**Background**

We make hobby robotics kits and sell them through specialist dealers to clubs, schools and home builders. Dealers ask for a small tracked robot chassis in wood. Buyers add their own controller, motor driver and cells. We have wood and sheet cutting, machining, printing and packing in house, and regular suppliers for mouldings, castings, pressings, extrusions, springs, turned parts, wire goods, motors, fasteners and finishing.

**Goals**

- Carry 0.3 kg of electronics and cells.
- Run laden at 0.3 m/s or more on a level floor, from a 6 V supply.
- Turn on the spot on a hard floor and climb a 10° ramp, in sessions of 30 minutes.
- Look like a tracked vehicle from the side.
- Go together at home with hand tools, without glue or solder.
- Let the owner take up wear and repair a broken track with small spares.

**Constraints**

- Volume: 5,000 kits a year.
- Size: at most 225 mm wide and 175 mm long, for club courses with 250 mm lanes, and 80 mm high without boards and loose leads.
- Mass: at most 450 g without electronics.
- At least 12 mm clear under the frame, for cables and door strips.
- The buyer's driver gives 2 A per channel, one channel a side. Neither side may draw more when stalled at 6 V.
- Fixings for an Arduino Uno R3 (68.6 x 53.4 mm, standard holes), an L298N driver (43 x 43 mm, holes on a 37 mm square) and a micro servo (body 23 x 12.5 mm, screws 28 mm apart).
- The controller's USB socket stays reachable with the board fitted.
- Dry indoor use, with dust and carpet fibres.

# The design

**What the tracks must pull**

I allow 405 g for the chassis. With 300 g on top, the weight is 0.705 x 9.81 = 6.9 N, or 1.7 N a wheel if shared evenly. I assume a rolling resistance of 15 percent, about 1.0 N. The 10° ramp adds 6.9 x sin 10° = 1.2 N, so each track must pull 1.1 N.

For a turn on the spot I take a friction of 0.5, a contact length of 98.5 mm and 158 mm between track centres. With the weight under the wheels at both ends, scrubbing costs up to 0.5 x 6.9 x 98.5 / (2 x 158) = 1.1 N a track, plus 0.5 N of rolling. The turn therefore asks for 1.6 N, more than the ramp.

**A deck above the tracks**

Two upright side plates carry the running gear, and one deck joins them. The deck could lie directly on the motors, with its top at 42 mm. The controller's USB socket would then sit about 49 to 60 mm up, facing a track that reaches 57 mm, and no plug could enter. I raise the deck's top to 67 mm, so cables pass over the tracks. The screw heads reach 72 mm.

Deck and plates are 3 mm plywood, laser cut. The deck has many holes and may gain more, and laser cutting needs no tool for them. Four stainless brackets, 1.5 x 15 mm, join the three boards. The floor pushes up 45.5 mm outboard of the deck screws, so each bracket sees 3.5 x 45.5 / 2 = 80 N mm there. Sideways friction in a turn, 64 mm below the deck, can add 0.5 x 1.7 x 64 = 54 N mm. Across the slot that makes 134 / 3.9 = 34 MPa. At 20,000 a year they suit a progressive die. Slots in both legs let the plates be set parallel.

**Motor and sprocket as one choice**

A TT gearmotor with a 48:1 gearbox gives 200 rpm free, 0.08 N m stalled and 1.5 A stalled at 6 V. I take 0.03 N m as its lasting torque, an estimate to be tested. It lies flat against the plate, and two M3 x 30 screws pass through gearbox and plate.

The sprocket has 20 teeth at 7.65 mm pitch, so it moves 153 mm a turn on a pitch radius of 24.45 mm. The ramp needs 1.1 x 0.02445 = 0.027 N m, just inside the lasting torque. The turn needs 1.6 x 0.02445 = 0.039 N m, half the stall torque but above the lasting one, so turns must be short. Stall gives 0.08 / 0.02445 = 3.3 N a track. Level running needs about 0.013 N m, which leaves some 168 rpm, or 0.43 m/s, with 6 V at the motor. An L298N driver takes about 2 V of the supply. At 4 V the motor stalls at 0.053 N m, still above what the turn needs, but runs at only about 102 rpm on the level, or 0.26 m/s.

Sixteen teeth would lower the axle by 4.8 mm and bring the plate's edge from 15.2 to 10.4 mm above the floor. Even with the plate trimmed, the washers of the motor screws would stand at 11.2 mm, under the 12 mm asked.

**An overhung sprocket**

The sprocket hangs on the motor's plastic shaft. An outer plate could hold its far end, but with the same 6 mm gap as inside, plus screw heads, the chassis grows to about 231 mm. It would also close in the track. I keep the overhang, but its limit stays open.

The weakest section is the double-flat shaft where its screw hole begins, with a modulus of about 10.2 mm³. Weight and stall pull combine to 3.7 N. If all of it lands on the outer tooth rim, 49 mm away, the stress is 3.7 x 49 / 10.2 = 18 MPa, and sideways friction in a turn adds about 2 MPa. About 14 N there gives 67 MPa, which is near acetal's strength. The instructions must say that nobody may lean on the chassis.

A moulded hub grips the shaft's flats, and an axial tapping screw holds it on.

**Links rather than a belt**

A moulded rubber belt is one piece, but a tear means a new belt. Separate links can be replaced singly. Each track has 46 acetal links on 1.2 mm steel pins. Acetal slides well on steel, and at 460,000 links a year a mould is the only sensible process.

The pins go in from the inner edge. Each has a short knurl that bites into the first knuckle and turns freely in the next link. Pins are headed from wire like nails.

Two rims of twenty teeth engage the links, one 12.5 mm from the track's inner edge and one near its outer edge. The web of the links runs between the facing sides of these rims with 0.7 mm of side play. Guide horns run between the two treads of the idler.

There are no road wheels. On a flat floor the weight stands on the links under sprocket and idler. On a ridge between them the lower run bows upward.

**Setting the sag**

The idler turns on the plain shank of an M4 x 50 screw clamped to the plate. With the track driven so that its tight run passes round the idler, the axle carries 2 x 3.3 N and the wheel's weight share, 6.8 N in all. At the thread root beside the nut that gives 6.8 x 24.3 / 3.04 = 54 MPa, or 98 MPa with all of it on the outer tread, 44 mm away. The softest steel grade of this screw, 8.8, yields at 640 MPa.

The taut path is about 351.4 mm and the loop 46 x 7.65 = 351.9 mm. That half millimetre lets the top run sag about 4 mm. The axle's slot gives 1 mm inward and 3.5 mm outward. Taking out one link shortens the path by 3.8 mm of wheelbase, so the 4.5 mm slot spans it.

**Wheels in halves**

Sprocket and idler each need two rims with a narrow waist between, where the horns pass. In one piece that would need side slides. I split each wheel across the waist, so every half draws straight from a two-plate mould. ABS takes solvent cement well. A key holds the sprocket's teeth in line.

**Leads and boards**

The motors come with leads soldered and ending in 2.54 mm jumper plugs. The terminals end 2 mm short of the lead holes' line, so the leads rise almost straight through the deck. The controller lies across the middle with the driver beside it, 0.5 mm apart.

The controller covers the right lead hole and part of the left, so it must stand on spacers with the leads coming out from under it. Inside the driver's square the servo window would leave room for only one of the two, so it lies in the 38 mm of deck between the controller and the sprocket end.

The small MOSFET driver that the kit prescribes for speed has no standard holes. It lies on the wood inside the L298N's square, under two cable ties crossed through the four holes there, which leave room for a board 32 mm wide.

Boards and servo leave no level room on top for four AA cells. Their holder, two cells by two and about 58 x 31 x 27 mm, hangs lengthwise under the deck, some 35 mm above the floor. A 12 mm hook-and-loop strap holds it through two slots under the controller, and is threaded before the controller goes on.

**Building and repair**

We cement the wheels and build each track round its sprocket and idler on a nest. The buyer then:

1. screws the brackets to the bare deck, where a socket reaches the nuts;
2. bolts a motor to each plate, and the plates to the brackets;
3. pushes each set of running gear on, drives the sprocket screw and sets the idler;
4. feeds the leads through the deck and runs each side both ways.

To open a track, the owner draws a pin inward from the lower run, where it passes 11 mm below the plate's edge.

**Check against the brief**

- Payload 0.3 kg: met for the deck, which it bends with under 1 MPa. The motor shaft governs, with about 20 MPa against 67 MPa; its fatigue and creep are still to be worked out.
- Speed 0.3 m/s: met on paper from a 6 V supply with the MOSFET driver that the kit prescribes, at about 0.38 m/s; missed with an L298N, at about 0.26 m/s. With the full 6 V at the motor, for which an L298N needs a supply of about 8 V, it is 0.43 m/s. All three are to be tested, because the rolling resistance is assumed. 0.3 m/s is 118 rpm, and the load costs another 32 rpm, so the motor needs at least 150 / 200 x 6 = 4.5 V. The kit's instructions therefore prescribe a 2 A MOSFET driver with screw terminals, at most 32 mm wide, that takes at most 0.5 V. The 5.5 V left give 183 rpm free and 151 rpm on the level, or 151 x 0.153 / 60 = 0.38 m/s, enough for twice the assumed rolling resistance.
- Turn and ramp: within the motor's stall torque on paper, to be tested. The ramp leaves a tenth of the lasting torque; the turn exceeds it by about a third. Grip isn't shown: the ramp needs a friction of tan 10° = 0.18, and the hard acetal ribs need soft pads if they give less.
- 30-minute sessions: not shown, and to be tested for motor heat. The share of turning that the motor stands must be worked out and put in the instructions, or a stronger gearmotor chosen.
- Width 225, length 175, height 80 mm: met, at 203, 155 and 72 mm; the length grows to 159 mm with the idler at the outer end of its slot.
- Mass 450 g: met, at 405 g.
- Clearance 12 mm: met, at 15.2 mm.
- 2 A per channel: met at 6 V, with 1.5 A. Above 8 V at the motor a stall passes 2 A.
- Board fixings: met as holes for each item, and for controller, driver and servo together, except that the servo window has the body's own 23 x 12.5 mm and must be widened to give play; screws, spacers, cable ties and the cells' strap are not in the kit. Four AA cells don't fit beside the servo and are strapped under the deck, between the side plates.
- USB access: met, as the socket stands above the deck's top at 67 mm and the track reaches 57 mm.
- Hand tools, no glue or solder: met, since cementing is done here.
- Wear and repair: met by slot, single links and pins. The press force of the pins is to be tested.
- Look: met with spoked sprockets, dished idlers and visible links.
- Dry, dusty use: met for the materials, as the plywood stays dry and the frame fasteners are stainless. Fibres in the open hinges and idler bores are to be tested.

Three weak spots stay open: the overhung plastic shaft, which needs a metal one if fatigue or creep rules it out; the unsupported lower run, which needs a skid if ridges pull the track too tight; and the link's outer boss, which joins the web over only 1.5 mm and must be worked out for the stall pull.

design.py (build123d, millimetres) builds the pieces and their assembly, and ends with product, the parts list, where each made piece names the folder of its shop programs. Its other words: bodies: what moves as one, the first standing still; joins: how the copies of a body hold; joints: a tree, each at 0 in the pose drawn; loops: pins that close a linkage; couples: gears, screws, belts and cables; rolls: how it runs on the floor; cables: drawn only; order: each copy with the way it comes from, and how far; show: about six seconds of the product at work; along: threaded on before the wire is fixed; carries: the load of its use; yearly: how many are made in a year; spec: the ratings, loads, sizes and flows of such a product; drives: what moves each axis; tools: tool points with their payload; tolerances: datums, sizes and fits that matter, by piece. Part 1 of 2:

FILE: design.py
"""Tracked robot chassis kit: plywood deck and side plates, two TT gearmotors, two link tracks."""
from functools import cache
from math import acos, atan2, cos, degrees, dist, hypot, pi, radians, sin, tan

from build123d import *


# ---------------------------------------------------------------- layout
SPROCKET_Y = -55
WHEELBASE = 98.5
IDLER_Y = SPROCKET_Y + WHEELBASE
PLATE_X = 47.5                      # inner face of a side plate
TRACK_X = 56.5                      # inner edge of a track; heights on the wheels count from here
DECK_UP = 35.5                      # underside of the deck, from the sprocket axle
SIDES = {"right": 1, "left": -1}

# ---------------------------------------------------------------- plywood
PLY = 3
CORNER_R = 2
FRAME_L = 136
DECK_W = 78
PLATE_BELOW, PLATE_ABOVE = 13, 25.5  # edges of a side plate, from the axles
BRACKET_Y = 48.5
DECK_SCREW_X = 33.5
SIDE_SCREW_UP = 19
M3_HOLE, M4_HOLE = 3.4, 4.3
LEAD_HOLE = 6
SERVO_Y = -46                       # between the controller and the sprocket end
SERVO_WINDOW = (23, 12.5)           # SG90 micro servo
SERVO_PITCH = 28                    # SG90 micro servo
SERVO_HOLE = 2.5                    # leaves a web beside the window
UNO_PATTERN = [(13.97, 2.54), (15.24, 50.8), (66.04, 7.62), (66.04, 35.56)]   # Arduino Uno R3, from the corner at its power jack
UNO_CORNER = (36.5, 23.5)           # the board lies across the deck, its sockets to the right
UNO_HOLES = [(UNO_CORNER[0] - u, UNO_CORNER[1] - v) for u, v in UNO_PATTERN]
SPARE_SHIFT = 41                    # the first two of those holes are repeated as spares
DRIVER_AT, DRIVER_PITCH = (-1.5, 45.5), 37      # L298N module, 43 x 43
CELL_SLOT, CELL_SLOT_X, CELL_SLOT_Y = (3, 13), 18, -8   # for a 12 mm strap round a cell holder under the deck, 31 mm wide
END_HOLE_Y = 58.5
BOARD_HOLES = {
    10: [(0, -28.5), (0, 23.5)],
    5: [(x, -58) for x in (-23, -7, 11, 26.5)],
    M4_HOLE: [(0.5, -60.5)],
    M3_HOLE: [*UNO_HOLES, *[(x - SPARE_SHIFT, y) for x, y in UNO_HOLES[:2]], (32.5, -21)],
}
HUB_HOLE, PIP_HOLE, LUG_HOLE = 13, 4.3, 7
TENSION_TRAVEL = (-1, 3.5)          # of an idler axle in its slot: takes up scatter and wear, and spans one link of the loop

# ---------------------------------------------------------------- bracket and fasteners
BRACKET_T, BRACKET_W, BRACKET_LEG, BRACKET_R = 1.5, 15, 23.5, 2
SLOT_W, SLOT_FROM, SLOT_TO = 4.5, 13, 17.5     # centres of a slot's ends, from the outer corner
WASHER = (4.3, 12, 1)               # ISO 7093 M4
NUT, LOCK_NUT_H = (4, 7, 3.2), 5    # thread, across flats, height
MOTOR_WASHER, MOTOR_NUT, MOTOR_NUT_H = (3.2, 7, 0.5), (3, 5.5, 2.4), 4
FRAME_SCREW_L, AXLE_L = 14, 50
MOTOR_SCREW, SPROCKET_SCREW = (3, 30, 5.6, 2.4), (2.2, 9.5, 4.2, 1.8)   # thread, length, head across and high
AXLE_HEAD_X = 88

# ---------------------------------------------------------------- track link: x across, y along, z toward the wheels
LINKS = 46
PITCH = 7.65                        # from pin to pin in the pulled track, the hinges' play included; the sprocket has the same
TRACK_W = 45
KNUCKLE_R = 1.6
RIB_H, RIB_ROOT, RIB_TOP, RIB_END = 3.8, 2.6, 2.2, 4
RIB_NOTCHES, NOTCH_DEPTH = [(9.5, 12), (19.5, 22.5), (30.5, 33.5)], 0.5
HINGE_GAP = 0.3
BRIDGE_Z = KNUCKLE_R + 0.2          # underside of the rib over the previous link's tongues
KNUCKLES = [(1, 3.6), (8.7, 15.3), (19.6, 24.2), (30.3, 34.2), (38.4, TRACK_W)]
TONGUES = [(a[1] + HINGE_GAP, b[0] - HINGE_GAP) for a, b in zip(KNUCKLES, KNUCKLES[1:])]
TONGUE_ROOTS = [(3.9, 10), (14.2, 20.2), (23.4, 30.6), (33.3, 39.9)]
TONGUE_RIM, TONGUE_RIM_LOW = 0.9, 0.6
WEB_FROM, WEB_TO = KNUCKLE_R + HINGE_GAP, PITCH - KNUCKLE_R - HINGE_GAP
TOOTH_WINDOW = (10.6, 14)
HORN_X, HORN_H, HORN_ROOT, HORN_TIP = (25.5, 37.5), 5.5, (2.2, 3), (1.5, 2.1)
PIN_D, PIN_L = 1.2, 43.8            # wire, and length under the head
PIN_HEAD_D, PIN_HEAD_H = 2, 0.5     # on the inner edge of the track
PIN_TIP_D, PIN_POINT_L = 0.6, 0.8
KNURL_D, KNURL_FROM, KNURL_L = 1.3, 0.4, 2      # over the crests that rolling raises from the wire
PIN_TIGHT, PIN_SNUG, PIN_FREE = 1.26, 1.3, 1.4  # bores: the knuckle under the head, the other knuckles, the tongues
# Span, y of the centre, and diameter of each bore. The loose ones lie nearer the link's middle by half their play,
# so that a pulled pin bears on all of them and stands one pitch from the next
KNUCKLE_BORES = [(KNUCKLES[0], 0, PIN_TIGHT)] + [(span, (PIN_SNUG - PIN_D) / 2, PIN_SNUG) for span in KNUCKLES[1:]]
TONGUE_BORES = [(span, PITCH - (PIN_FREE - PIN_D) / 2, PIN_FREE) for span in TONGUES]

# ---------------------------------------------------------------- sprocket
TEETH, SPOKES = 20, 10
SEATED_ANGLE = 84                   # where the first pin of each track sits, from +y toward +z
PITCH_R = PITCH / (2 * sin(pi / TEETH))
TIP_R, SEAT_R, FLANK_ANGLE, TIP_ROUND = 26.6, 1.75, 30, 0.7
RIM_R, BOLT_RING = 17, (18.9, 21.8)
BOLT_CIRCLE_R, BOLT_D, BOLT_H, RING_STEP = 20.5, 1.3, 0.7, 0.4
INNER_TEETH, OUTER_TEETH = (11.3, 13.7), (40.3, 42.9)
BEVEL_R, BEVEL_ANGLE = 24.2, 20     # the teeth steer the links by the sides that face each other
BEVEL_END = (TIP_R + 1, (TIP_R + 1 - BEVEL_R) * tan(radians(BEVEL_ANGLE)))
HUB_R, HUB_FACE, HUB_BORE_R = 10, 39.3, 5.2
SPOKE_ROOT, SPOKE_END, SPOKE_ARCH, SPOKE_T = 33.5, 39.2, 9, (2, 1.3)
SPROCKET_SEAM, SPIGOT_R, SPIGOT_H, KEY_R, KEY_W = 24, 8.2, 4, 7.3, 1.6
TUBE_END = 31                       # height at which the bore in the hub ends
CEMENT_GAP = 0.1
WALL, INSIDE_R, LEAD_IN, DRAFT = 1.8, 0.5, 0.3, 1
END_ROOM = 0.8                      # beyond a key or spigot, for surplus cement
COUPLING_D = 12
COUPLING_FROM = -7.5                # the hub reaches into the side plate, to hold the whole length of the shaft's flats
HEX_AF, HEX_FROM, HEX_TO = 9, 11, 21            # the hub's shoulder seats on the sprocket where the hexagon begins
HEX_PLAY = 0.1                                  # across the flats, filled by the cement
DRIVER_BORE, SCREW_SEAT = 5.7, 2.8              # in the hub: its mouth, and the floor under the screw's head
SHAFT_GRIP, GRIP_L = 0.04, 3                    # the bottom of the hub's socket is so much smaller than the motor's shaft
BOSS_R, BOSS_BORE_R = 7.3, 5.7
CORING_SLOT, CORING_PITCH, CORING_DEPTH = (3.6, 1.4), 7.8, 9.5
FLOOR_T, SCREW_HOLE, SLIP = 2, 2.4, 0.1

# ---------------------------------------------------------------- idler
IDLER_R, TYRE_R = 23, 19
IDLER_PITCH_R = hypot(IDLER_R + KNUCKLE_R, PITCH / 2)
AXLE_Z, IDLER_Z = RIB_H + PITCH_R, RIB_H + IDLER_PITCH_R
DECK_Z = AXLE_Z + DECK_UP
INNER_TREAD, OUTER_TREAD = (15, 24), (40.2, 44.2)
DISH_Z, FLANGE_R, FLANGE_BOLT_R, FLANGE_BOLTS = 40.7, 7.3, 6.3, 6
HEAD_BORE_R, IDLER_HUB_R = 4.25, 6.5
IDLER_BORE, IDLER_BEARING, END_PLAY = 4.3, (3, 10), 0.3         # runs on the plain shank of an M4 screw, clear of its thread
SLEEVE_R, RELIEF_R, IDLER_SPIGOT_R, IDLER_SPIGOT_H = 4.1, 2.4, 4.6, 4
GATE_FLAT = 0.3                                                 # keeps the gate's scar under the inner tread
IDLER_RIBS, IDLER_RIB_T, IDLER_RIB_H = 6, 1.2, 4

# ---------------------------------------------------------------- TT gearmotor 48:1: z along the output shaft, y toward the motor
CASE_H, CASE_T, CASE_R, CASE_WALL = 22.4, 18.8, 4, 1.3
CASE_FRONT, CASE_BACK, NECK_END, NECK_T = -11.2, 25.8, 37, 17.2
SHAFT_D, SHAFT_FLATS, SHAFT_L, FLAT_L, SHAFT_PILOT = 5.4, 3.7, 37, 8, 1.7
MOUNT_Y, MOUNT_PITCH, MOUNT_HOLE = 20.5, 17.5, 3.1   # through holes for M3 screws
SMALL_Y, SMALL_PITCH, SMALL_HOLE = 23.6, 18, 1.8   # unused holes beside them
PIP_D, PIP_H = 4, 1.8
TAB, TAB_T, TAB_HOLE = 5, 2.6, 2.8
LUG_Y, LUG = 31.5, (5, 2.4, 1.8)
CASE_SCREW_AT, CASE_SCREW_SEAT = (5.6, 23.2), 7.4
CAN_D, CAN_FLATS, CAN_L, CAN_WALL, CAP_L = 20, 15, 20, 0.6, 5   # size 130 motor
CAN_END = CASE_BACK + CAN_L
CAP_END = CAN_END + CAP_L
STRAP_W, STRAP_T, STRAP_R = 9, 0.8, 2
TERMINAL_X, TERMINAL_L, GLUE_R = 6.5, 2.5, 1.9
ROTOR_R, ROTOR_SHAFT, STACK = 6.3, 2, (30, 39)
GEAR_PIN, OUTPUT_PIN_L = 2, 20
GEAR_ROOM_L, THIRD_ROOM_R, PINION_ROOM_W = 27.5, 8.5, 6.4
MOTOR_BOSS_R, COMMUTATOR_R, COIL_AT, COIL = 3, 2, 3.2, (3, 5)
MODULE, BACKLASH = 0.5, 0.1
PINION_TEETH, CROWN_TEETH = 8, 24
FAST_STAGE, LAST_STAGE = (15, 30, 0.2), (9, 36, 0.35)   # pinion, wheel, profile shift; two fast stages
GEAR_Y = MODULE * (LAST_STAGE[0] + LAST_STAGE[1]) / 2
CROWN_RATIO = CROWN_TEETH / PINION_TEETH
FAST_RATIO, LAST_RATIO = FAST_STAGE[1] / FAST_STAGE[0], LAST_STAGE[1] / LAST_STAGE[0]
ROOM = CASE_T / 2 - CASE_WALL                   # half the width inside the case
GEAR_END = ROOM - 0.15
MOTOR_X = PLATE_X - CASE_T / 2
SHAFT_END = MOTOR_X + SHAFT_L / 2 - TRACK_X

# ---------------------------------------------------------------- leads
LEAD_D = 1.4
PLUG_W, PLUG_L, PLUG_CRIMP, PLUG_PIN, PLUG_PIN_L = 2.5, 14, 4, 0.64, 6   # 2.54 mm jumper plug

UP = (Align.CENTER, Align.CENTER, Align.MIN)


def at_z(z):
    return Plane.XY.offset(z)


def at_x(x):
    return Plane.YZ.offset(x)


def at_y(y):
    """A sketch plane square to y, looking along it; the sketch's y is the piece's -z."""
    return Plane((0, y, 0), x_dir=(1, 0, 0), z_dir=(0, 1, 0))


def lean(height):
    """What a wall of that height gains by its draft."""
    return height * tan(radians(DRAFT))


def half_section(points):
    """A closed outline of (radius, height) points, to be revolved about z; a third value rounds that corner."""
    with BuildSketch(Plane.XZ) as section:
        with BuildLine():
            Polyline(*[p[:2] for p in points], close=True)
        make_face()
        for r, z, rounding in (p for p in points if len(p) > 2):
            fillet(section.vertices().sort_by_distance((r, z))[0], rounding)
    return section.sketch


def double_flat(plane, diameter, flats):
    with BuildSketch(plane) as section:
        Circle(diameter / 2)
        Rectangle(diameter + 1, flats, mode=Mode.INTERSECT)
    return section.sketch


# ================================================================ frame
def make_deck():
    with BuildPart() as deck:
        with BuildSketch():
            RectangleRounded(DECK_W, FRAME_L, CORNER_R)
            for y in (BRACKET_Y, END_HOLE_Y):
                with GridLocations(2 * DECK_SCREW_X, 2 * y, 2, 2):
                    Circle(M4_HOLE / 2, mode=Mode.SUBTRACT)
            with Locations(DRIVER_AT), GridLocations(DRIVER_PITCH, DRIVER_PITCH, 2, 2):
                Circle(M4_HOLE / 2, mode=Mode.SUBTRACT)
            with GridLocations(2 * DECK_SCREW_X, 0, 2, 1):
                Circle(LEAD_HOLE / 2, mode=Mode.SUBTRACT)
            with Locations((0, CELL_SLOT_Y)), GridLocations(2 * CELL_SLOT_X, 0, 2, 1):
                Rectangle(*CELL_SLOT, mode=Mode.SUBTRACT)
            for diameter, places in BOARD_HOLES.items():
                with Locations(*places):
                    Circle(diameter / 2, mode=Mode.SUBTRACT)
            with Locations((0, SERVO_Y)):
                Rectangle(*SERVO_WINDOW, mode=Mode.SUBTRACT)
                with GridLocations(SERVO_PITCH, 0, 2, 1):
                    Circle(SERVO_HOLE / 2, mode=Mode.SUBTRACT)
        extrude(amount=PLY)
    return deck.part


def make_side_plate():
    """x runs along the chassis, y up from the axles."""
    with BuildPart() as plate:
        with BuildSketch():
            with Locations((0, (PLATE_ABOVE - PLATE_BELOW) / 2)):
                RectangleRounded(FRAME_L, PLATE_ABOVE + PLATE_BELOW, CORNER_R)
            with Locations((-BRACKET_Y, SIDE_SCREW_UP), (BRACKET_Y, SIDE_SCREW_UP)):
                Circle(M4_HOLE / 2, mode=Mode.SUBTRACT)
            # Slot for the idler axle, under its washers
            with Locations((IDLER_Y + sum(TENSION_TRAVEL) / 2, IDLER_Z - AXLE_Z)):
                SlotCenterToCenter(TENSION_TRAVEL[1] - TENSION_TRAVEL[0], M4_HOLE, mode=Mode.SUBTRACT)
            # TT gearmotor: shaft with its hub, locating pip, strap lug and two screws
            for along, diameter in ((0, HUB_HOLE), (GEAR_Y, PIP_HOLE), (LUG_Y, LUG_HOLE)):
                with Locations((SPROCKET_Y + along, 0)):
                    Circle(diameter / 2, mode=Mode.SUBTRACT)
            with Locations((SPROCKET_Y + MOUNT_Y, 0)), GridLocations(0, MOUNT_PITCH, 1, 2):
                Circle(M3_HOLE / 2, mode=Mode.SUBTRACT)
        extrude(amount=PLY)
    return plate.part


def make_bracket():
    """The outer corner lies on the y axis; the legs run along -x and -z."""
    straight = BRACKET_LEG - BRACKET_W / 2
    with BuildPart() as bracket:
        with BuildSketch(Plane.XZ) as section:
            Rectangle(straight, straight, align=Align.MAX)
            with Locations((-BRACKET_T, -BRACKET_T)):
                Rectangle(straight, straight, align=Align.MAX, mode=Mode.SUBTRACT)
            fillet(section.vertices().sort_by_distance((0, 0))[0], BRACKET_R + BRACKET_T)
            fillet(section.vertices().sort_by_distance((-BRACKET_T, -BRACKET_T))[0], BRACKET_R)
        extrude(amount=BRACKET_W / 2, both=True)
        legs = (Plane((0, 0, 0), (-1, 0, 0), (0, 0, -1)), Plane((0, 0, 0), (0, 0, -1), (-1, 0, 0)))
        with BuildSketch(*legs):
            with Locations((straight, 0)):
                Circle(BRACKET_W / 2)
        extrude(amount=BRACKET_T)
        with BuildSketch(*legs):
            with Locations(((SLOT_FROM + SLOT_TO) / 2, 0)):
                SlotCenterToCenter(SLOT_TO - SLOT_FROM, SLOT_W)
        extrude(amount=BRACKET_T, mode=Mode.SUBTRACT)
    return bracket.part


# ================================================================ track
def link_rib():
    """The cross rib, crowned about the pin, bridging the previous link's tongues."""
    start = KNUCKLES[0][0]
    with BuildPart() as rib:
        with BuildSketch(at_x(start)):
            Polygon((-RIB_ROOT / 2, 0), (-RIB_TOP / 2, -RIB_H), (RIB_TOP / 2, -RIB_H), (RIB_ROOT / 2, 0), align=None)
            Circle(RIB_H, mode=Mode.INTERSECT)
        extrude(amount=TRACK_W - start)
        with BuildSketch(Plane.XZ):
            with BuildLine():
                Polyline((start, -1), (start, 0), (TRACK_W, 0), (TRACK_W, -1))
                RadiusArc((TRACK_W, -1), (TRACK_W - RIB_END, -RIB_H - 0.1), RIB_END + 0.5)
                Line((TRACK_W - RIB_END, -RIB_H - 0.1), (start + RIB_END, -RIB_H - 0.1))
                RadiusArc((start + RIB_END, -RIB_H - 0.1), (start, -1), RIB_END + 0.5)
            make_face()
            for a, b in RIB_NOTCHES:
                with Locations(((a + b) / 2, -RIB_H)):
                    Rectangle(b - a, 2 * NOTCH_DEPTH, mode=Mode.SUBTRACT)
            for a, b in TONGUES:
                with Locations(((a + b) / 2, 0)):
                    Rectangle(b - a + 2 * HINGE_GAP, 2 * BRIDGE_Z, mode=Mode.SUBTRACT)
        extrude(amount=RIB_ROOT, both=True, mode=Mode.INTERSECT)
    return rib.part


def link_rims():
    """The raised edges of the tongues, which rise toward the hinge."""
    with BuildPart() as rims:
        with BuildSketch():
            for (a, b), (root_a, root_b) in zip(TONGUES, TONGUE_ROOTS):
                Polygon((root_a, WEB_FROM), (root_b, WEB_FROM), (b, WEB_TO), (b, PITCH), (a, PITCH), (a, WEB_TO), align=None)
                Polygon((root_a + TONGUE_RIM, WEB_FROM), (root_b - TONGUE_RIM, WEB_FROM), (b - TONGUE_RIM, WEB_TO),
                        (a + TONGUE_RIM, WEB_TO), align=None, mode=Mode.SUBTRACT)
        extrude(amount=-KNUCKLE_R)
        with BuildSketch(Plane.YZ):
            Polygon((WEB_FROM, 0), (WEB_FROM, -TONGUE_RIM_LOW), (WEB_TO, -KNUCKLE_R), (PITCH, -KNUCKLE_R), (PITCH, 0), align=None)
        extrude(amount=TRACK_W, mode=Mode.INTERSECT)
    return rims.part


def link_horn():
    with BuildPart() as horn:
        with BuildSketch():
            Rectangle(*HORN_ROOT)
        with BuildSketch(at_z(HORN_H)):
            Rectangle(*HORN_TIP)
        loft(ruled=True)
        fillet(horn.edges().group_by(Axis.Z)[-1].filter_by(Axis.X), 0.9)
    return horn.part


def link_bore(span, y, diameter, slot=False, lead_in=True):
    """The room for a pin in one knuckle or tongue. The pin comes from the inner edge; a slot is open toward the wheels."""
    start, end = span
    with BuildPart() as bore:
        for width, length, taper in [(diameter, end - start, 0)] + [(diameter + 2 * LEAD_IN, LEAD_IN, 45)] * lead_in:
            with BuildSketch(at_x(start)), Locations((y, 0)):
                Circle(width / 2)
                if slot:
                    Rectangle(width, KNUCKLE_R + LEAD_IN, align=(Align.CENTER, Align.MIN))
            extrude(amount=length, taper=taper)
    return bore.part


def make_track_link():
    """Its own pin lies on the x axis, the next link's pin one pitch along y."""
    with BuildPart() as link:
        with BuildSketch():
            Polygon((0, WEB_FROM), (TONGUE_ROOTS[-1][1], WEB_FROM), (TONGUE_ROOTS[-1][1], WEB_TO), (0, WEB_TO), align=None)
            with Locations((sum(TOOTH_WINDOW) / 2, PITCH / 2)):
                Rectangle(TOOTH_WINDOW[1] - TOOTH_WINDOW[0], PITCH, mode=Mode.SUBTRACT)
            for a, b in TONGUES:
                with Locations((a, WEB_TO)):
                    Rectangle(b - a, PITCH - WEB_TO, align=Align.MIN)
            for a, b in KNUCKLES:
                with Locations((a, 0)):
                    Rectangle(min(b, TONGUE_ROOTS[-1][1]) - a, WEB_FROM, align=Align.MIN)
            with Locations((sum(TOOTH_WINDOW) / 2, 0)):
                Rectangle(TOOTH_WINDOW[1] - TOOTH_WINDOW[0], PITCH, mode=Mode.SUBTRACT)
        extrude(amount=KNUCKLE_R)
        for y, spans in ((0, KNUCKLES), (PITCH, TONGUES)):
            for a, b in spans:
                with BuildSketch(at_x(a)), Locations((y, 0)):
                    Circle(KNUCKLE_R)
                extrude(amount=b - a)
        add(link_rib())
        add(link_rims())
        with Locations(*[(x, PITCH / 2, KNUCKLE_R) for x in HORN_X]):
            add(link_horn())
        # The knuckles at the edges are bored; those between are open toward the wheels
        # The last two bores face away from their core pins and have no lead-in; the pin's point finds them
        for first, *middle, last in (KNUCKLE_BORES, TONGUE_BORES):
            add([link_bore(*first), *[link_bore(*bore, slot=True) for bore in middle], link_bore(*last, lead_in=False)], mode=Mode.SUBTRACT)
    return link.part


PIN_PROFILE = [(0, -PIN_HEAD_H), (PIN_HEAD_D / 2, -PIN_HEAD_H), (PIN_HEAD_D / 2, 0), (PIN_D / 2, 0),
               (PIN_D / 2, PIN_L - PIN_POINT_L), (PIN_TIP_D / 2, PIN_L), (0, PIN_L)]


def make_track_pin():
    """The shank slides through every bore; the knurl bites into the first knuckle, and the head stops against it."""
    with BuildPart() as pin:
        revolve(half_section(PIN_PROFILE), Axis.Z)
        # The knurl is drawn plain at its crests; its mean diameter is the wire's
        with Locations((0, 0, KNURL_FROM)):
            Cylinder(KNURL_D / 2, KNURL_L, align=UP)
    return pin.part


def track_line(sag_r):
    """The line that the pins follow, for a top run that sags on that radius: forward round the sprocket, back along
    the floor, up round the idler. Gives a function from the distance along it to (y, z), and its length."""
    dy, dz = WHEELBASE, IDLER_Z - AXLE_Z
    span, a, b = hypot(dy, dz), sag_r + PITCH_R, sag_r + IDLER_PITCH_R
    front = atan2(dz, dy) + acos((a * a + span * span - b * b) / (2 * a * span))
    sag_y, sag_z = SPROCKET_Y + a * cos(front), AXLE_Z + a * sin(front)
    rear = atan2(sag_z - IDLER_Z, sag_y - IDLER_Y)
    top, bottom = pi / 2, 3 * pi / 2
    stretches = [
        (PITCH_R * (bottom - top), lambda s: polar(SPROCKET_Y, AXLE_Z, PITCH_R, top + s / PITCH_R)),
        (WHEELBASE, lambda s: (SPROCKET_Y + s, RIB_H)),
        (IDLER_PITCH_R * (rear + top), lambda s: polar(IDLER_Y, IDLER_Z, IDLER_PITCH_R, bottom + s / IDLER_PITCH_R)),
        (sag_r * (rear - front), lambda s: polar(sag_y, sag_z, sag_r, rear + pi - s / sag_r)),
        (PITCH_R * (top - front), lambda s: polar(SPROCKET_Y, AXLE_Z, PITCH_R, front + s / PITCH_R)),
    ]
    length = sum(run for run, _ in stretches)

    def point(s):
        s %= length
        for run, where in stretches:
            if s <= run + 1e-9:
                return where(s)
            s -= run

    return point, length


def polar(y, z, r, angle):
    return y + r * cos(angle), z + r * sin(angle)


@cache
def track_pins(turn=0):
    """(y, z) of the pins with the sprocket turned so far forward; the top run sags until the loop closes."""
    start, slack, taut = PITCH_R * radians(SEATED_ANGLE + turn - 90), 100, 2000
    for _ in range(30):
        point, length = track_line((slack + taut) / 2)
        s, pins = start, [point(start)]
        for _ in range(LINKS):
            for _ in range(4):
                s += PITCH - dist(point(s), pins[-1])
            pins.append(point(s))
        slack, taut = (slack, (slack + taut) / 2) if s - start > length else ((slack + taut) / 2, taut)
    return pins[:-1]


def link_ends(side, turn=0):
    """Each link's own pin and the next one. Both tracks have their bosses outboard, so their tongues point opposite ways."""
    pins = track_pins(turn)
    return [(pins[side * k], pins[side * (k + 1) % LINKS]) for k in range(LINKS)]


def link_places(side):
    return [Location(Plane((side * TRACK_X, y, z), x_dir=(side, 0, 0), z_dir=(0, side * (z - z1), side * (y1 - y))))
            for (y, z), (y1, z1) in link_ends(side)]


def link_bends(side, turn=0):
    """The angle about x of the first link against the sprocket, and of each other link against the one before."""
    headings = [turn] + [degrees(atan2(z1 - z, y1 - y)) for (y, z), (y1, z1) in link_ends(side, turn)]
    return [(b - a + 180) % 360 - 180 for a, b in zip(headings, headings[1:])]


# ================================================================ sprocket
def toothed_ring(z, inner_r):
    """Twenty seats for the link knuckles; one tooth lies on the x axis."""
    s, c = sin(radians(FLANK_ANGLE)), cos(radians(FLANK_ANGLE))
    x, y = -SEAT_R * s, SEAT_R * c
    with BuildSketch(at_z(z)) as ring:
        Circle(TIP_R)
        with PolarLocations(PITCH_R, TEETH, 180 / TEETH):
            Circle(SEAT_R, mode=Mode.SUBTRACT)
            Polygon((x, -y), (x + 4 * c, -y - 4 * s), (x + 4 * c, y + 4 * s), (x, y), align=None, mode=Mode.SUBTRACT)
        fillet([v for v in ring.vertices() if hypot(v.X, v.Y) > TIP_R - 0.01], TIP_ROUND)
        Circle(inner_r, mode=Mode.SUBTRACT)
    return ring.sketch


def toothed_rim(guide, other):
    """The teeth between two heights, bevelled on the side that steers the links."""
    way = 1 if other > guide else -1
    with BuildPart() as rim:
        extrude(toothed_ring(guide, RIM_R + 1), amount=other - guide)
        revolve(half_section([(BEVEL_R, guide), (BEVEL_END[0], guide), (BEVEL_END[0], guide + way * BEVEL_END[1])]), Axis.Z, mode=Mode.SUBTRACT)
    return rim.part


def bolt_heads(z, radius, count):
    """Moulded bolt heads."""
    with BuildPart() as heads:
        with BuildSketch(at_z(z)), PolarLocations(radius, count):
            Circle(BOLT_D / 2)
        extrude(amount=BOLT_H, taper=10)
    return heads.part


def sprocket_spoke():
    """Arches outward from the sunken hub to the rim."""
    inner, outer, low, high = HUB_R - 0.5, RIM_R + 0.5, SPOKE_ROOT - 0.8, OUTER_TEETH[1] - 0.2
    with BuildPart() as spoke:
        with BuildSketch(Plane.XZ):
            with BuildLine():
                Polyline((inner, HUB_FACE - 1.5), (inner, low), (outer, SPOKE_END + 0.2), (outer, high))
                RadiusArc((outer, high), (inner, HUB_FACE - 1.5), -SPOKE_ARCH)
            make_face()
        extrude(amount=SPOKE_T[0], both=True)
        with BuildSketch(Plane.YZ):
            root, tip = SPOKE_T[0] / 2, SPOKE_T[1] / 2
            Polygon((-root, low - 0.1), (root, low - 0.1), (tip, high + 0.1), (-tip, high + 0.1), align=None)
        extrude(amount=TIP_R, mode=Mode.INTERSECT)
    return spoke.part


def make_outer_sprocket():
    back, face = OUTER_TEETH
    socket_r, roof = SPIGOT_R + CEMENT_GAP, HUB_FACE - FLOOR_T
    with BuildPart() as wheel:
        add(toothed_rim(back, face))
        revolve(half_section([(RIM_R, SPOKE_END), (BOLT_RING[0] - 0.1, SPOKE_END), (BOLT_RING[0], back), (BOLT_RING[0], face),
                              (RIM_R + 0.2, face, 0.4)]), Axis.Z)
        with BuildSketch(at_z(face)):
            Circle(BOLT_RING[1])
            Circle(BOLT_RING[0], mode=Mode.SUBTRACT)
        extrude(amount=-RING_STEP, mode=Mode.SUBTRACT)
        add(bolt_heads(face - RING_STEP, BOLT_CIRCLE_R, TEETH))
        # Hub: two tubes, cored from behind
        revolve(half_section([
            (HUB_R - lean(SPOKE_ROOT - SPROCKET_SEAM), SPROCKET_SEAM), (HUB_R, SPOKE_ROOT), (HUB_R - 0.1, HUB_FACE - 0.3),
            (HUB_R - 1.4, HUB_FACE - 0.3), (HUB_R - 1.5, HUB_FACE), (HUB_BORE_R, HUB_FACE), (HUB_BORE_R - 0.15, TUBE_END),
            (HUB_BORE_R + 1.3, TUBE_END), (HUB_BORE_R + 1.45, roof, INSIDE_R), (socket_r - lean(roof - SPROCKET_SEAM), roof, INSIDE_R),
            (socket_r, SPROCKET_SEAM + LEAD_IN), (socket_r + LEAD_IN, SPROCKET_SEAM)]), Axis.Z)
        with PolarLocations(0, SPOKES):
            add(sprocket_spoke())
        # Key that keeps the two rims in step
        with BuildSketch(at_z(SPROCKET_SEAM)), Locations((KEY_R, 0)):
            Rectangle(2.6, KEY_W - 2 * SLIP)
        extrude(amount=roof + 0.5 - SPROCKET_SEAM, taper=-DRAFT / 2)
    return wheel.part


def make_inner_sprocket():
    back, face = INNER_TEETH
    roof, top = SPROCKET_SEAM - FLOOR_T, SPROCKET_SEAM + SPIGOT_H
    with BuildPart() as wheel:
        add(toothed_rim(face, back))
        revolve(half_section([
            (DRIVER_BORE / 2, HEX_FROM), (BOSS_R, HEX_FROM), (BOSS_R + lean(roof - HEX_FROM), roof, INSIDE_R), (HUB_R - 1, roof, INSIDE_R), (RIM_R, back, 1),
            (BOLT_RING[1], back), (BOLT_RING[1], face + RING_STEP), (RIM_R + 0.3, face + RING_STEP, 1), (HUB_R - 0.2, SPROCKET_SEAM),
            (SPIGOT_R, SPROCKET_SEAM, LEAD_IN), (SPIGOT_R - lean(SPIGOT_H), top - 0.4), (SPIGOT_R - 0.5, top),
            (BOSS_BORE_R + lean(top - HEX_TO), top), (BOSS_BORE_R, HEX_TO, LEAD_IN), (DRIVER_BORE / 2, HEX_TO)]), Axis.Z)
        add(bolt_heads(face + RING_STEP, BOLT_CIRCLE_R, TEETH))
        # Socket for the hub, and keyway
        with BuildSketch(at_z(HEX_FROM)):
            RegularPolygon((HEX_AF + HEX_PLAY) / 2, 6, major_radius=False)
        extrude(amount=HEX_TO - HEX_FROM, taper=DRAFT, mode=Mode.SUBTRACT)
        chamfer(wheel.faces().sort_by(Axis.Z)[0].inner_wires()[0].edges(), LEAD_IN)
        with BuildSketch(at_z(SPROCKET_SEAM - END_ROOM)), Locations((KEY_R, 0)):
            Rectangle(3.4, KEY_W)
        extrude(amount=SPIGOT_H + 1, taper=-DRAFT, mode=Mode.SUBTRACT)
    return wheel.part


def make_sprocket_hub():
    with BuildPart() as hub:
        with BuildSketch(at_z(COUPLING_FROM)):
            Circle(COUPLING_D / 2)
        extrude(amount=HEX_FROM - COUPLING_FROM, taper=DRAFT)
        with BuildSketch(at_z(HEX_FROM)):
            RegularPolygon(HEX_AF / 2, 6, major_radius=False)
        extrude(amount=HEX_TO - HEX_FROM, taper=DRAFT)
        chamfer(hub.edges().group_by(Axis.Z)[-1], LEAD_IN)
        # Push-fit socket for the TT gearmotor's double-flat shaft, straight where it grips, with a coring slot beside each flat
        grip = double_flat(at_z(SHAFT_END - GRIP_L), SHAFT_D - SHAFT_GRIP, SHAFT_FLATS - SHAFT_GRIP)
        extrude(grip, amount=GRIP_L, mode=Mode.SUBTRACT)
        extrude(grip, amount=COUPLING_FROM - SHAFT_END + GRIP_L, taper=-DRAFT / 2, mode=Mode.SUBTRACT)
        chamfer(hub.faces().sort_by(Axis.Z)[0].inner_wires()[0].edges(), LEAD_IN)
        with BuildSketch(at_z(COUPLING_FROM)), GridLocations(0, CORING_PITCH, 1, 2):
            SlotOverall(*CORING_SLOT)
        extrude(amount=CORING_DEPTH, taper=DRAFT, mode=Mode.SUBTRACT)
        with BuildSketch(at_z(HEX_TO)):
            Circle(DRIVER_BORE / 2)
        extrude(amount=SCREW_SEAT - HEX_TO, taper=DRAFT, mode=Mode.SUBTRACT)
        fillet(hub.edges().filter_by_position(Axis.Z, SCREW_SEAT - 0.1, SCREW_SEAT + 0.1), LEAD_IN)
        with Locations((0, 0, SCREW_SEAT)):
            Hole(SCREW_HOLE / 2)
    return hub.part


# ================================================================ idler
IDLER_SEAM = INNER_TREAD[1]
# The end play is set on the bench: the plain nut is run up to the wheel and backed off, and the lock nut later holds it there
IDLER_FROM = PLATE_X + PLY + WASHER[2] + NUT[2] + END_PLAY - TRACK_X
IDLER_SEAT = AXLE_HEAD_X - END_PLAY - TRACK_X


def make_outer_idler():
    back, face = OUTER_TREAD
    socket_r, socket_end = IDLER_SPIGOT_R + CEMENT_GAP, IDLER_SEAM + IDLER_SPIGOT_H + END_ROOM
    flange, lip = DISH_Z + 0.5, DISH_Z + 1.3
    with BuildPart() as wheel:
        revolve(half_section([
            (IDLER_BORE / 2, socket_end), (socket_r - lean(IDLER_SPIGOT_H), socket_end, INSIDE_R), (socket_r, IDLER_SEAM + LEAD_IN),
            (socket_r + LEAD_IN, IDLER_SEAM), (IDLER_HUB_R - lean(DISH_Z - IDLER_SEAM), IDLER_SEAM), (IDLER_HUB_R, DISH_Z - WALL, INSIDE_R),
            (FLANGE_R, DISH_Z - WALL), (TYRE_R, face - 0.8 - WALL), (TYRE_R + 0.7, face - WALL, INSIDE_R),
            (IDLER_R - WALL - 0.1, face - WALL, INSIDE_R), (IDLER_R - WALL, back), (IDLER_R, back), (IDLER_R - lean(face - back), face, 1),
            (TYRE_R + 0.3, face), (TYRE_R, face - 0.8), (FLANGE_R + 0.1, DISH_Z), (FLANGE_R, flange), (HEAD_BORE_R + 1, flange),
            (HEAD_BORE_R + 0.9, lip), (HEAD_BORE_R, lip), (HEAD_BORE_R - lean(lip - IDLER_SEAT), IDLER_SEAT, INSIDE_R),
            (IDLER_BORE / 2 + LEAD_IN, IDLER_SEAT), (IDLER_BORE / 2, IDLER_SEAT - LEAD_IN)]), Axis.Z)
        add(bolt_heads(flange, FLANGE_BOLT_R, FLANGE_BOLTS))
    return wheel.part


def make_inner_idler():
    back, face = INNER_TREAD
    web, top = face - 0.8, IDLER_SEAM + IDLER_SPIGOT_H
    bearing_start, bearing_end = IDLER_BEARING
    with BuildPart() as wheel:
        revolve(half_section([
            (RELIEF_R + lean(bearing_start - IDLER_FROM), IDLER_FROM), (SLEEVE_R, IDLER_FROM), (SLEEVE_R + lean(web - IDLER_FROM), web - WALL),
            (IDLER_R - WALL - lean(face - back), web - WALL, INSIDE_R), (IDLER_R - WALL, back), (IDLER_R, back),
            (IDLER_R - lean(face - back), face, INSIDE_R), (TYRE_R + 0.3, face), (TYRE_R, web, INSIDE_R), (IDLER_HUB_R, web, INSIDE_R),
            (IDLER_HUB_R - 0.2, face), (IDLER_SPIGOT_R, face, LEAD_IN), (IDLER_SPIGOT_R - lean(IDLER_SPIGOT_H), top - LEAD_IN),
            (IDLER_SPIGOT_R - 0.4, top), (RELIEF_R + lean(top - bearing_end), top), (RELIEF_R, bearing_end + 0.5),
            (IDLER_BORE / 2, bearing_end), (IDLER_BORE / 2, bearing_start), (RELIEF_R, bearing_start - 0.5)]), Axis.Z)
        with BuildSketch(at_z(back)), Locations((IDLER_R, 0)):
            Rectangle(2 * GATE_FLAT, IDLER_R)
        extrude(amount=face - back, taper=-DRAFT / 2, mode=Mode.SUBTRACT)
        # Ribs behind the web
        with BuildSketch(at_z(web - WALL)), PolarLocations((SLEEVE_R + IDLER_R - 1) / 2, IDLER_RIBS):
            Rectangle(IDLER_R - 1 - SLEEVE_R, IDLER_RIB_T)
        extrude(amount=-IDLER_RIB_H, taper=DRAFT)
    return wheel.part


# ================================================================ gearmotor, bought as a unit
def gear_teeth(z, teeth, shift, first):
    """An involute outline with one tooth at the angle first."""
    pitch_r, angle = MODULE * teeth / 2, radians(20)
    base_r, tip_r, root_r = pitch_r * cos(angle), pitch_r + MODULE * (0.9 + shift), pitch_r - MODULE * (1.25 - shift)
    thick = MODULE * (pi / 2 + 2 * shift * tan(angle)) - BACKLASH
    start_r = max(base_r, root_r + 0.1)

    def flank(r, middle, way):
        roll = acos(min(base_r / r, 1))
        a = middle + way * (thick / (2 * pitch_r) + tan(angle) - angle - tan(roll) + roll)
        return r * cos(a), r * sin(a)

    with BuildSketch(at_z(z)) as outline:
        with BuildLine():
            for k in range(teeth):
                a, b = (radians(first) + 2 * pi * n / teeth for n in (k, k + 1))
                for way in (-1, 1):
                    ThreePointArc([flank(r, a, way) for r in (start_r, (start_r + tip_r) / 2, tip_r)])
                Line(flank(tip_r, a, -1), flank(tip_r, a, 1))
                Polyline(flank(start_r, a, 1), flank(root_r, a, 1), flank(root_r, b, -1), flank(start_r, b, -1))
        make_face()
    return outline.sketch


def case_half(way):
    """What the two halves share; way is 1 for the half against the side plate."""
    with BuildPart() as half:
        with BuildSketch() as outline:
            with Locations((0, CASE_FRONT)):
                Rectangle(CASE_H, CASE_BACK - CASE_FRONT, align=(Align.CENTER, Align.MIN))
            fillet(outline.vertices().group_by(Axis.Y)[0], CASE_R)
        extrude(amount=way * CASE_T / 2)
        fillet(half.faces().sort_by(Axis.Z)[::way][-1].edges(), 0.6)
        with BuildSketch(at_y(CASE_BACK)):
            Circle(CASE_H / 2 - 0.1)
            with Locations((0, -way * NECK_T / 4)):
                Rectangle(CASE_H, NECK_T / 2, mode=Mode.INTERSECT)
        extrude(amount=NECK_END - CASE_BACK)
        with BuildSketch() as tab:
            with Locations((0, CASE_FRONT)):
                Rectangle(TAB, TAB, align=(Align.CENTER, Align.MAX))
            fillet(tab.vertices().group_by(Axis.Y)[0], 1)
            with Locations((0, CASE_FRONT - TAB / 2)):
                Circle(TAB_HOLE / 2, mode=Mode.SUBTRACT)
        extrude(amount=way * TAB_T / 2)
        with Locations((0, LUG_Y, way * (NECK_T + LUG[2]) / 2)):
            Box(*LUG)
        with BuildSketch():
            with Locations((0, CASE_FRONT + CASE_WALL)):
                RectangleRounded(CASE_H - 2 * CASE_WALL, GEAR_ROOM_L, CASE_R - CASE_WALL, align=(Align.CENTER, Align.MIN))
            with Locations((0, GEAR_Y)):
                Circle(THIRD_ROOM_R)
                Rectangle(PINION_ROOM_W, CASE_BACK - CASE_WALL - GEAR_Y, align=(Align.CENTER, Align.MIN))
        extrude(amount=way * ROOM, mode=Mode.SUBTRACT)
        extrude(double_flat(at_y(CASE_BACK), CAN_D, CAN_FLATS), amount=CAN_L, mode=Mode.SUBTRACT)
        with BuildSketch(at_y(CASE_BACK)):
            Circle(MOTOR_BOSS_R)
        extrude(amount=-CASE_WALL, mode=Mode.SUBTRACT)
        Cylinder((SHAFT_D + SLIP) / 2, CASE_T, mode=Mode.SUBTRACT)
        with Locations((0, GEAR_Y)):
            Cylinder(GEAR_PIN / 2, CASE_T - 1, mode=Mode.SUBTRACT)
        with Locations((0, MOUNT_Y)), GridLocations(MOUNT_PITCH, 0, 2, 1):
            Cylinder(MOUNT_HOLE / 2, CASE_T, mode=Mode.SUBTRACT)
        with Locations((0, SMALL_Y)), GridLocations(SMALL_PITCH, 0, 2, 1):
            Cylinder(SMALL_HOLE / 2, CASE_T, mode=Mode.SUBTRACT)
        with Locations((0, CASE_SCREW_AT[1])), GridLocations(2 * CASE_SCREW_AT[0], 0, 2, 1):
            Cylinder(1, CASE_T, mode=Mode.SUBTRACT)
    return half.part


def make_outer_case():
    with BuildPart() as case:
        add(case_half(1))
        with Locations((0, GEAR_Y, CASE_T / 2)):
            Cylinder(PIP_D / 2, PIP_H, align=UP)
        with Locations((0, CASE_SCREW_AT[1], CASE_SCREW_SEAT)), GridLocations(2 * CASE_SCREW_AT[0], 0, 2, 1):
            Cylinder(1.85, CASE_T, align=UP, mode=Mode.SUBTRACT)
    return case.part


def make_inner_case():
    return case_half(-1)


def make_case_screw():
    with BuildPart() as screw:
        Cylinder(1.7, 1.4, align=UP)
        with BuildSketch():
            Circle(1)
        extrude(amount=-14)
    return screw.part


def make_motor_strap():
    """Clear strap over the end cap, hooked on a lug of each case half."""
    start, end = LUG_Y - 3.5, CAP_END + STRAP_T
    with BuildPart() as strap:
        with BuildSketch(Plane.YZ) as side:
            with Locations((start, 0)):
                Rectangle(end - start, NECK_T + 2 * STRAP_T, align=(Align.MIN, Align.CENTER))
                fillet(side.vertices().group_by(Axis.X)[-1], 2 + STRAP_T)
            with Locations((CAP_END, 0)):
                RectangleRounded(CAP_END, NECK_T, 2, align=(Align.MAX, Align.CENTER), mode=Mode.SUBTRACT)
        extrude(amount=STRAP_W / 2, both=True)
        fillet(strap.edges().filter_by(Axis.Z).group_by(Axis.Y)[0], STRAP_R)
        with Locations((0, LUG_Y - LUG[1] / 2)):
            Box(LUG[0] + 0.4, LUG[1] + 1, 2 * CASE_T, align=(Align.CENTER, Align.MIN, Align.CENTER), mode=Mode.SUBTRACT)
        with BuildSketch(at_y(CAP_END)):
            Circle(MOTOR_BOSS_R + SLIP)
        extrude(amount=STRAP_T, mode=Mode.SUBTRACT)
    return strap.part


def make_motor_can():
    with BuildPart() as can:
        extrude(double_flat(at_y(CASE_BACK), CAN_D, CAN_FLATS), amount=CAN_L)
        extrude(double_flat(at_y(CASE_BACK + CAN_WALL), CAN_D - 2 * CAN_WALL, CAN_FLATS - 2 * CAN_WALL), amount=CAN_L, mode=Mode.SUBTRACT)
        with BuildSketch(at_y(CASE_BACK)):
            Circle(MOTOR_BOSS_R)
        extrude(amount=-1.6)
        with BuildSketch(at_y(CASE_BACK)):
            Circle((ROTOR_SHAFT + 0.06) / 2)
        extrude(amount=2, both=True, mode=Mode.SUBTRACT)
    return can.part


def make_end_cap():
    with BuildPart() as cap:
        extrude(double_flat(at_y(CAN_END), CAN_D, CAN_FLATS), amount=CAP_L)
        fillet(cap.edges().group_by(Axis.Y)[-1], 1)
        extrude(double_flat(at_y(CAN_END), CAN_D - 3, CAN_FLATS - 3), amount=CAP_L - 1.2, mode=Mode.SUBTRACT)
        with BuildSketch(at_y(CAP_END)):
            Circle(MOTOR_BOSS_R)
        extrude(amount=2)
        with BuildSketch(at_y(CAP_END)):
            Circle((ROTOR_SHAFT + 0.06) / 2)
        extrude(amount=2, both=True, mode=Mode.SUBTRACT)
        # Notches for the can's tabs, slits for the terminals
        with Locations((0, CAN_END + 1.5)), GridLocations(CAN_D, 0, 2, 1):
            Box(1.6, 3, 3, mode=Mode.SUBTRACT)
        with Locations((0, CAP_END - 1)), GridLocations(2 * TERMINAL_X, 0, 2, 1):
            Box(0.3, 2, 2, mode=Mode.SUBTRACT)
    return cap.part


def make_brush():
    """A leaf on the commutator, in one piece with its solder terminal."""
    with BuildPart() as brush:
        with Locations((TERMINAL_X, CAN_END + 1.5, 0)):
            Box(0.3, CAP_L + TERMINAL_L - 1.5, 2, align=(Align.CENTER, Align.MIN, Align.CENTER))
        with BuildSketch(at_y(CAN_END + 1.5)):
            with BuildLine():
                Polyline((TERMINAL_X, 0), (TERMINAL_X, 4), (COMMUTATOR_R + 0.15, 4), (COMMUTATOR_R + 0.15, -1.5))
                offset(amount=0.15, kind=Kind.INTERSECTION)
            make_face()
        extrude(amount=1.5)
    return brush.part


def make_glue_bead():
    """Covers the solder joint of a lead."""
    with BuildPart() as bead:
        with BuildSketch(at_y(CAP_END)), Locations((TERMINAL_X, 0)):
            Circle(GLUE_R)
        extrude(amount=TERMINAL_L + 1)
        fillet(bead.edges().group_by(Axis.Y)[-1], 1)
        with BuildSketch(at_y(CAP_END + 1)), Locations((TERMINAL_X, 0)):
            Circle(LEAD_D / 2 + SLIP)
        extrude(amount=TERMINAL_L, mode=Mode.SUBTRACT)
        add(make_brush(), mode=Mode.SUBTRACT)
    return bead.part


def make_magnet():
    with BuildPart() as magnet:
        with BuildSketch(at_y(STACK[0] - 1.5)):
            Circle(CAN_D / 2 - CAN_WALL)
            Circle(ROTOR_R + 0.4, mode=Mode.SUBTRACT)
            Rectangle(CAN_D, 12, align=(Align.MIN, Align.CENTER), mode=Mode.INTERSECT)
        extrude(amount=STACK[1] - STACK[0] + 3)
    return magnet.part


PINION_Y = (GEAR_Y + 5, GEAR_Y + 9.5)


def make_rotor():
    """Shaft and three-pole lamination stack."""
    with BuildPart() as rotor:
        with BuildSketch(at_y(PINION_Y[0])):
            Circle(ROTOR_SHAFT / 2)
        extrude(amount=CAP_END + 2.5 - PINION_Y[0])
        with BuildSketch(at_y(STACK[0])):
            Circle(ROTOR_R)
            Circle(ROTOR_R - 0.9, mode=Mode.SUBTRACT)
            with PolarLocations(ROTOR_R, 3, 60):
                Rectangle(3, 1.8, mode=Mode.SUBTRACT)
            with PolarLocations(ROTOR_R / 2 - 0.25, 3):
                Rectangle(ROTOR_R - 0.5, 2)
        extrude(amount=STACK[1] - STACK[0])
    return rotor.part


def make_winding():
    """Three coils and the commutator."""
    with BuildPart() as winding:
        with BuildSketch(at_y(STACK[0] - 1.5)), PolarLocations(COIL_AT, 3):
            RectangleRounded(*COIL, 0.8)
        extrude(amount=STACK[1] - STACK[0] + 3)
        with BuildSketch(at_y(STACK[1] + 0.5)):
            Circle(COMMUTATOR_R)
        extrude(amount=CAP_END - 1.4 - STACK[1] - 0.5)
        add(make_rotor(), mode=Mode.SUBTRACT)
    return winding.part


def make_motor_pinion():
    with BuildPart() as pinion:
        extrude(gear_teeth(0, PINION_TEETH, 0, 90), amount=PINION_Y[1] - PINION_Y[0])
        Cylinder(ROTOR_SHAFT / 2, CASE_T, mode=Mode.SUBTRACT)
    return pinion.part


CROWN_PITCH_Z = -MODULE * PINION_TEETH / 2
CROWN_BACK = CROWN_PITCH_Z - 2
SECOND_WHEEL, THIRD_WHEEL, OUTPUT_WHEEL = (-6.8, -4.6), (2.9, 4.7), (5.2, 7.6)


def make_crown_gear():
    small, _, shift = FAST_STAGE
    root, inner_r, outer_r = CROWN_PITCH_Z - 0.7, 5.6, 6.7
    with BuildPart() as gear:
        extrude(gear_teeth(-GEAR_END, small, shift, -90 + 180 / small), amount=CROWN_BACK + GEAR_END)
        with Locations((0, 0, CROWN_BACK)):
            Cylinder(outer_r + 0.05, root - CROWN_BACK, align=UP)
            Cylinder(2, THIRD_WHEEL[0] - 0.15 - CROWN_BACK, align=UP)
        with BuildSketch(*[Plane(place) * Pos(inner_r, 0, root) * Rot(0, 90, 90) for place in PolarLocations(0, CROWN_TEETH, 180 / CROWN_TEETH)]):
            Polygon((-0.42, 0), (0.42, 0), (0.1, 1.1), (-0.1, 1.1), align=None)
        extrude(amount=outer_r - inner_r)
        Cylinder((GEAR_PIN + SLIP) / 2, CASE_T, mode=Mode.SUBTRACT)
    return gear.part


def make_second_gear():
    small, large, shift = FAST_STAGE
    with BuildPart() as gear:
        extrude(gear_teeth(SECOND_WHEEL[0], large, -shift, 90), amount=SECOND_WHEEL[1] - SECOND_WHEEL[0])
        extrude(gear_teeth(SECOND_WHEEL[1], small, shift, 90 + 180 / small), amount=OUTPUT_WHEEL[0] - 0.15 - SECOND_WHEEL[1])
        Cylinder((GEAR_PIN + SLIP) / 2, CASE_T, mode=Mode.SUBTRACT)
    return gear.part


def make_third_gear():
    with BuildPart() as gear:
        extrude(gear_teeth(THIRD_WHEEL[0], FAST_STAGE[1], -FAST_STAGE[2], -90), amount=THIRD_WHEEL[1] - THIRD_WHEEL[0])
        extrude(gear_teeth(THIRD_WHEEL[1], LAST_STAGE[0], LAST_STAGE[2], -90), amount=GEAR_END - THIRD_WHEEL[1])
        Cylinder((GEAR_PIN + SLIP) / 2, CASE_T, mode=Mode.SUBTRACT)
    return gear.part


def shaft_end(start):
    """A double-flat end of the output shaft with its thrust collar and screw hole."""
    with BuildPart() as shaft:
        with BuildSketch(at_z(start)):
            Circle(SHAFT_D / 2 + 0.8)
        extrude(amount=GEAR_END - start)
        with BuildSketch(at_z(GEAR_END)):
            Circle(SHAFT_D / 2)
        extrude(amount=SHAFT_L / 2 - FLAT_L - GEAR_END)
        extrude(double_flat(at_z(SHAFT_L / 2 - FLAT_L), SHAFT_D, SHAFT_FLATS), amount=FLAT_L)
        chamfer(shaft.faces().sort_by(Axis.Z)[-1].edges(), 0.3)
        with Locations((0, 0, SHAFT_L / 2)):
            Hole(SHAFT_PILOT / 2, FLAT_L - 0.5)
    return shaft.part


def make_output_gear():
    _, large, shift = LAST_STAGE
    with BuildPart() as gear:
        extrude(gear_teeth(OUTPUT_WHEEL[0], large, -shift, 90 + 180 / large), amount=OUTPUT_WHEEL[1] - OUTPUT_WHEEL[0])
        add(shaft_end(OUTPUT_WHEEL[1]))
        Cylinder(GEAR_PIN / 2, OUTPUT_PIN_L, mode=Mode.SUBTRACT)
    return gear.part


def make_spare_shaft():
    with BuildPart() as shaft:
        add(shaft_end(0.15 - SECOND_WHEEL[0]), rotation=(180, 0, 0))
        Cylinder(GEAR_PIN / 2, OUTPUT_PIN_L, mode=Mode.SUBTRACT)
    return shaft.part


def make_gear_pin(length):
    with BuildPart() as pin:
        Cylinder(GEAR_PIN / 2, length)
    return pin.part

def make_lead_plug():
    """Jumper plug; the lead leaves at the top."""
    with BuildPart() as plug:
        Box(PLUG_W, PLUG_W, PLUG_L, align=UP)
        with Locations((0, PLUG_W / 2, 5)):
            Box(1.4, 0.6, 4, mode=Mode.SUBTRACT)
        with Locations((0, 0, PLUG_L)):
            Hole(LEAD_D / 2, PLUG_L - PLUG_CRIMP)
        with BuildSketch():
            Rectangle(PLUG_PIN, PLUG_PIN)
        extrude(amount=-PLUG_PIN_L)
    return plug.part


# ================================================================ standard fasteners
def make_cap_screw(length):
    """ISO 4762 M4."""
    with BuildPart() as screw:
        Cylinder(3.5, 4, align=UP)
        chamfer(screw.edges().group_by(Axis.Z)[-1], 0.35)
        with BuildSketch():
            Circle(2)
        extrude(amount=-length)
        chamfer(screw.edges().group_by(Axis.Z)[0], 0.45)
        with BuildSketch(at_z(4)):
            RegularPolygon(1.5, 6, major_radius=False)
        extrude(amount=-2.2, mode=Mode.SUBTRACT)
    return screw.part


def make_pan_screw(d, length, head_d, head_h, tapping=False):
    """Pan head with a cross recess: ISO 7045, or a tapping screw with its point."""
    tip_r, point_l = (0.1 * d, 0.8 * d) if tapping else (0.38 * d, 0.12 * d)
    with BuildPart() as screw:
        revolve(half_section([(0, -length), (tip_r, -length), (d / 2, point_l - length), (d / 2, 0), (head_d / 2, 0),
                              (head_d / 2, head_h), (0, head_h)]), Axis.Z)
        fillet(screw.edges().group_by(Axis.Z)[-1], head_h / 2)
        with BuildSketch(at_z(head_h)):
            Rectangle(d, d / 4)
            Rectangle(d / 4, d)
        extrude(amount=-head_h / 2, mode=Mode.SUBTRACT)
    return screw.part


def make_nut(d, flats, height, over_collar=None):
    """ISO 4032, or with its collar ISO 10511."""
    r = flats / 2
    with BuildPart() as nut:
        with BuildSketch():
            RegularPolygon(r, 6, major_radius=False)
        extrude(amount=height)
        revolve(half_section([(0, 0), (r, 0), (r + 1, 0.6), (r + 1, height - 0.6), (r, height), (0, height)]), Axis.Z, mode=Mode.INTERSECT)
        if over_collar:
            Cylinder(r - 0.2, over_collar, align=UP)
            fillet(nut.edges().group_by(Axis.Z)[-1], 0.5)
        Hole(d / 2)
    return nut.part


def make_washer(bore, outside, thickness):
    with BuildPart() as washer:
        Cylinder(outside / 2, thickness, align=UP)
        Hole(bore / 2)
    return washer.part


# ================================================================ places
def across(side, x, y, z):
    """A place on one side whose z axis points outboard, and whose y axis points to the idlers."""
    return Location(Plane((side * x, y, z), x_dir=(0, 0, -side), z_dir=(side, 0, 0)))


def sprocket_angle(side):
    """Brings a seat under each pin on the sprocket."""
    return 90 + side * SEATED_ANGLE + 180 / TEETH


BOTH = tuple(SIDES.values())
CORNERS = [(side, y) for side in BOTH for y in (-BRACKET_Y, BRACKET_Y)]
OUTER_X = PLATE_X + PLY
DECK_TOP = DECK_Z + PLY
SIDE_SCREW_Z = AXLE_Z + SIDE_SCREW_UP
# Where each frame screw meets the wood, looking at its head
SCREW_SEATS = [Pos(side * DECK_SCREW_X, y, DECK_TOP) for side, y in CORNERS] + [across(side, OUTER_X, y, SIDE_SCREW_Z) for side, y in CORNERS]
AXLE_SEATS = [across(side, OUTER_X, IDLER_Y, IDLER_Z) for side in BOTH]
# The far side of each of those joints, where its lock nut goes
NUT_SEATS = [seat * Pos(0, 0, -grip) * Rot(180, 0, 0) for seats, grip in ((SCREW_SEATS, PLY + BRACKET_T), (AXLE_SEATS, PLY)) for seat in seats]
INNER_WASHERS = len(NUT_SEATS)      # as many washers lie outside, and are numbered first
MOTORS = [across(side, MOTOR_X, SPROCKET_Y, AXLE_Z) for side in BOTH]
# Each motor screw passes both case halves and the plate; its washer and lock nut lie outside, behind the sprocket
MOTOR_SEATS = [motor * Pos(way * MOUNT_PITCH / 2, MOUNT_Y, CASE_T / 2 + PLY) for motor in MOTORS for way in BOTH]
SPROCKETS = [across(side, TRACK_X, SPROCKET_Y, AXLE_Z) * Rot(0, 0, sprocket_angle(side)) for side in BOTH]
IDLERS = [across(side, TRACK_X, IDLER_Y, IDLER_Z) for side in BOTH]
LINK_PLACES = [place for side in BOTH for place in link_places(side)]


def geared(y, ratio):
    """Places of a gear in both gearboxes, turned in step with the sprockets."""
    return [motor * Pos(0, y, 0) * Rot(0, 0, ratio * sprocket_angle(side)) for motor, side in zip(MOTORS, BOTH)]


RATIO = LAST_RATIO * FAST_RATIO ** 2 * CROWN_RATIO
OUTPUTS = geared(0, 1)
ROTORS = [motor * Rot(0, -RATIO * sprocket_angle(side), 0) for motor, side in zip(MOTORS, BOTH)]

# Each lead: side, colour, its terminal (1 upper, -1 lower), its way up to the loop, and its plug's foot and direction
LEADS = [
    (1, "red", -1, [(34.5, 4.5, 22.5), (28.5, 5.5, 28), (30, 5.5, 36), (33.5, 6.5, 44.5), (33.5, 1.5, 57), (33, -1.5, 65.5), (30.5, -2.5, 71),
                    (23, -6, 83.5), (29, 0, 92.5)], (35.2, -1.2, 67.5), (1, 3, 14)),
    (1, "black", 1, [(36.5, 3.5, 37.5), (33.5, 3.5, 46), (31.5, 0.5, 59), (32, 0.5, 65.5), (29, -0.5, 73), (23, -3, 87), (28.5, 3.5, 94)],
     (34.2, 3.3, 71), (-1, 4, 13)),
    (-1, "red", -1, [(-34.5, 4.5, 22), (-28, 5.5, 27), (-29.5, 4.5, 36), (-32.5, 5, 45.5), (-35, -0.5, 58), (-35, -0.5, 65.5), (-36, -3, 72),
                     (-35, -9, 80), (-30, -14.5, 86.5), (-22.5, -11, 86.5)], (-30.8, 0.3, 69.7), (8, -6, 11)),
    (-1, "black", 1, [(-37, 3.5, 37.5), (-35.5, 4, 46), (-35, 1.5, 59), (-35, 1.5, 65.5), (-34, 1, 73), (-33, 1, 84.5), (-33, -5, 91),
                      (-31.5, -11.5, 88)], (-32.8, -3, 69), (2, -8, 11)),
]
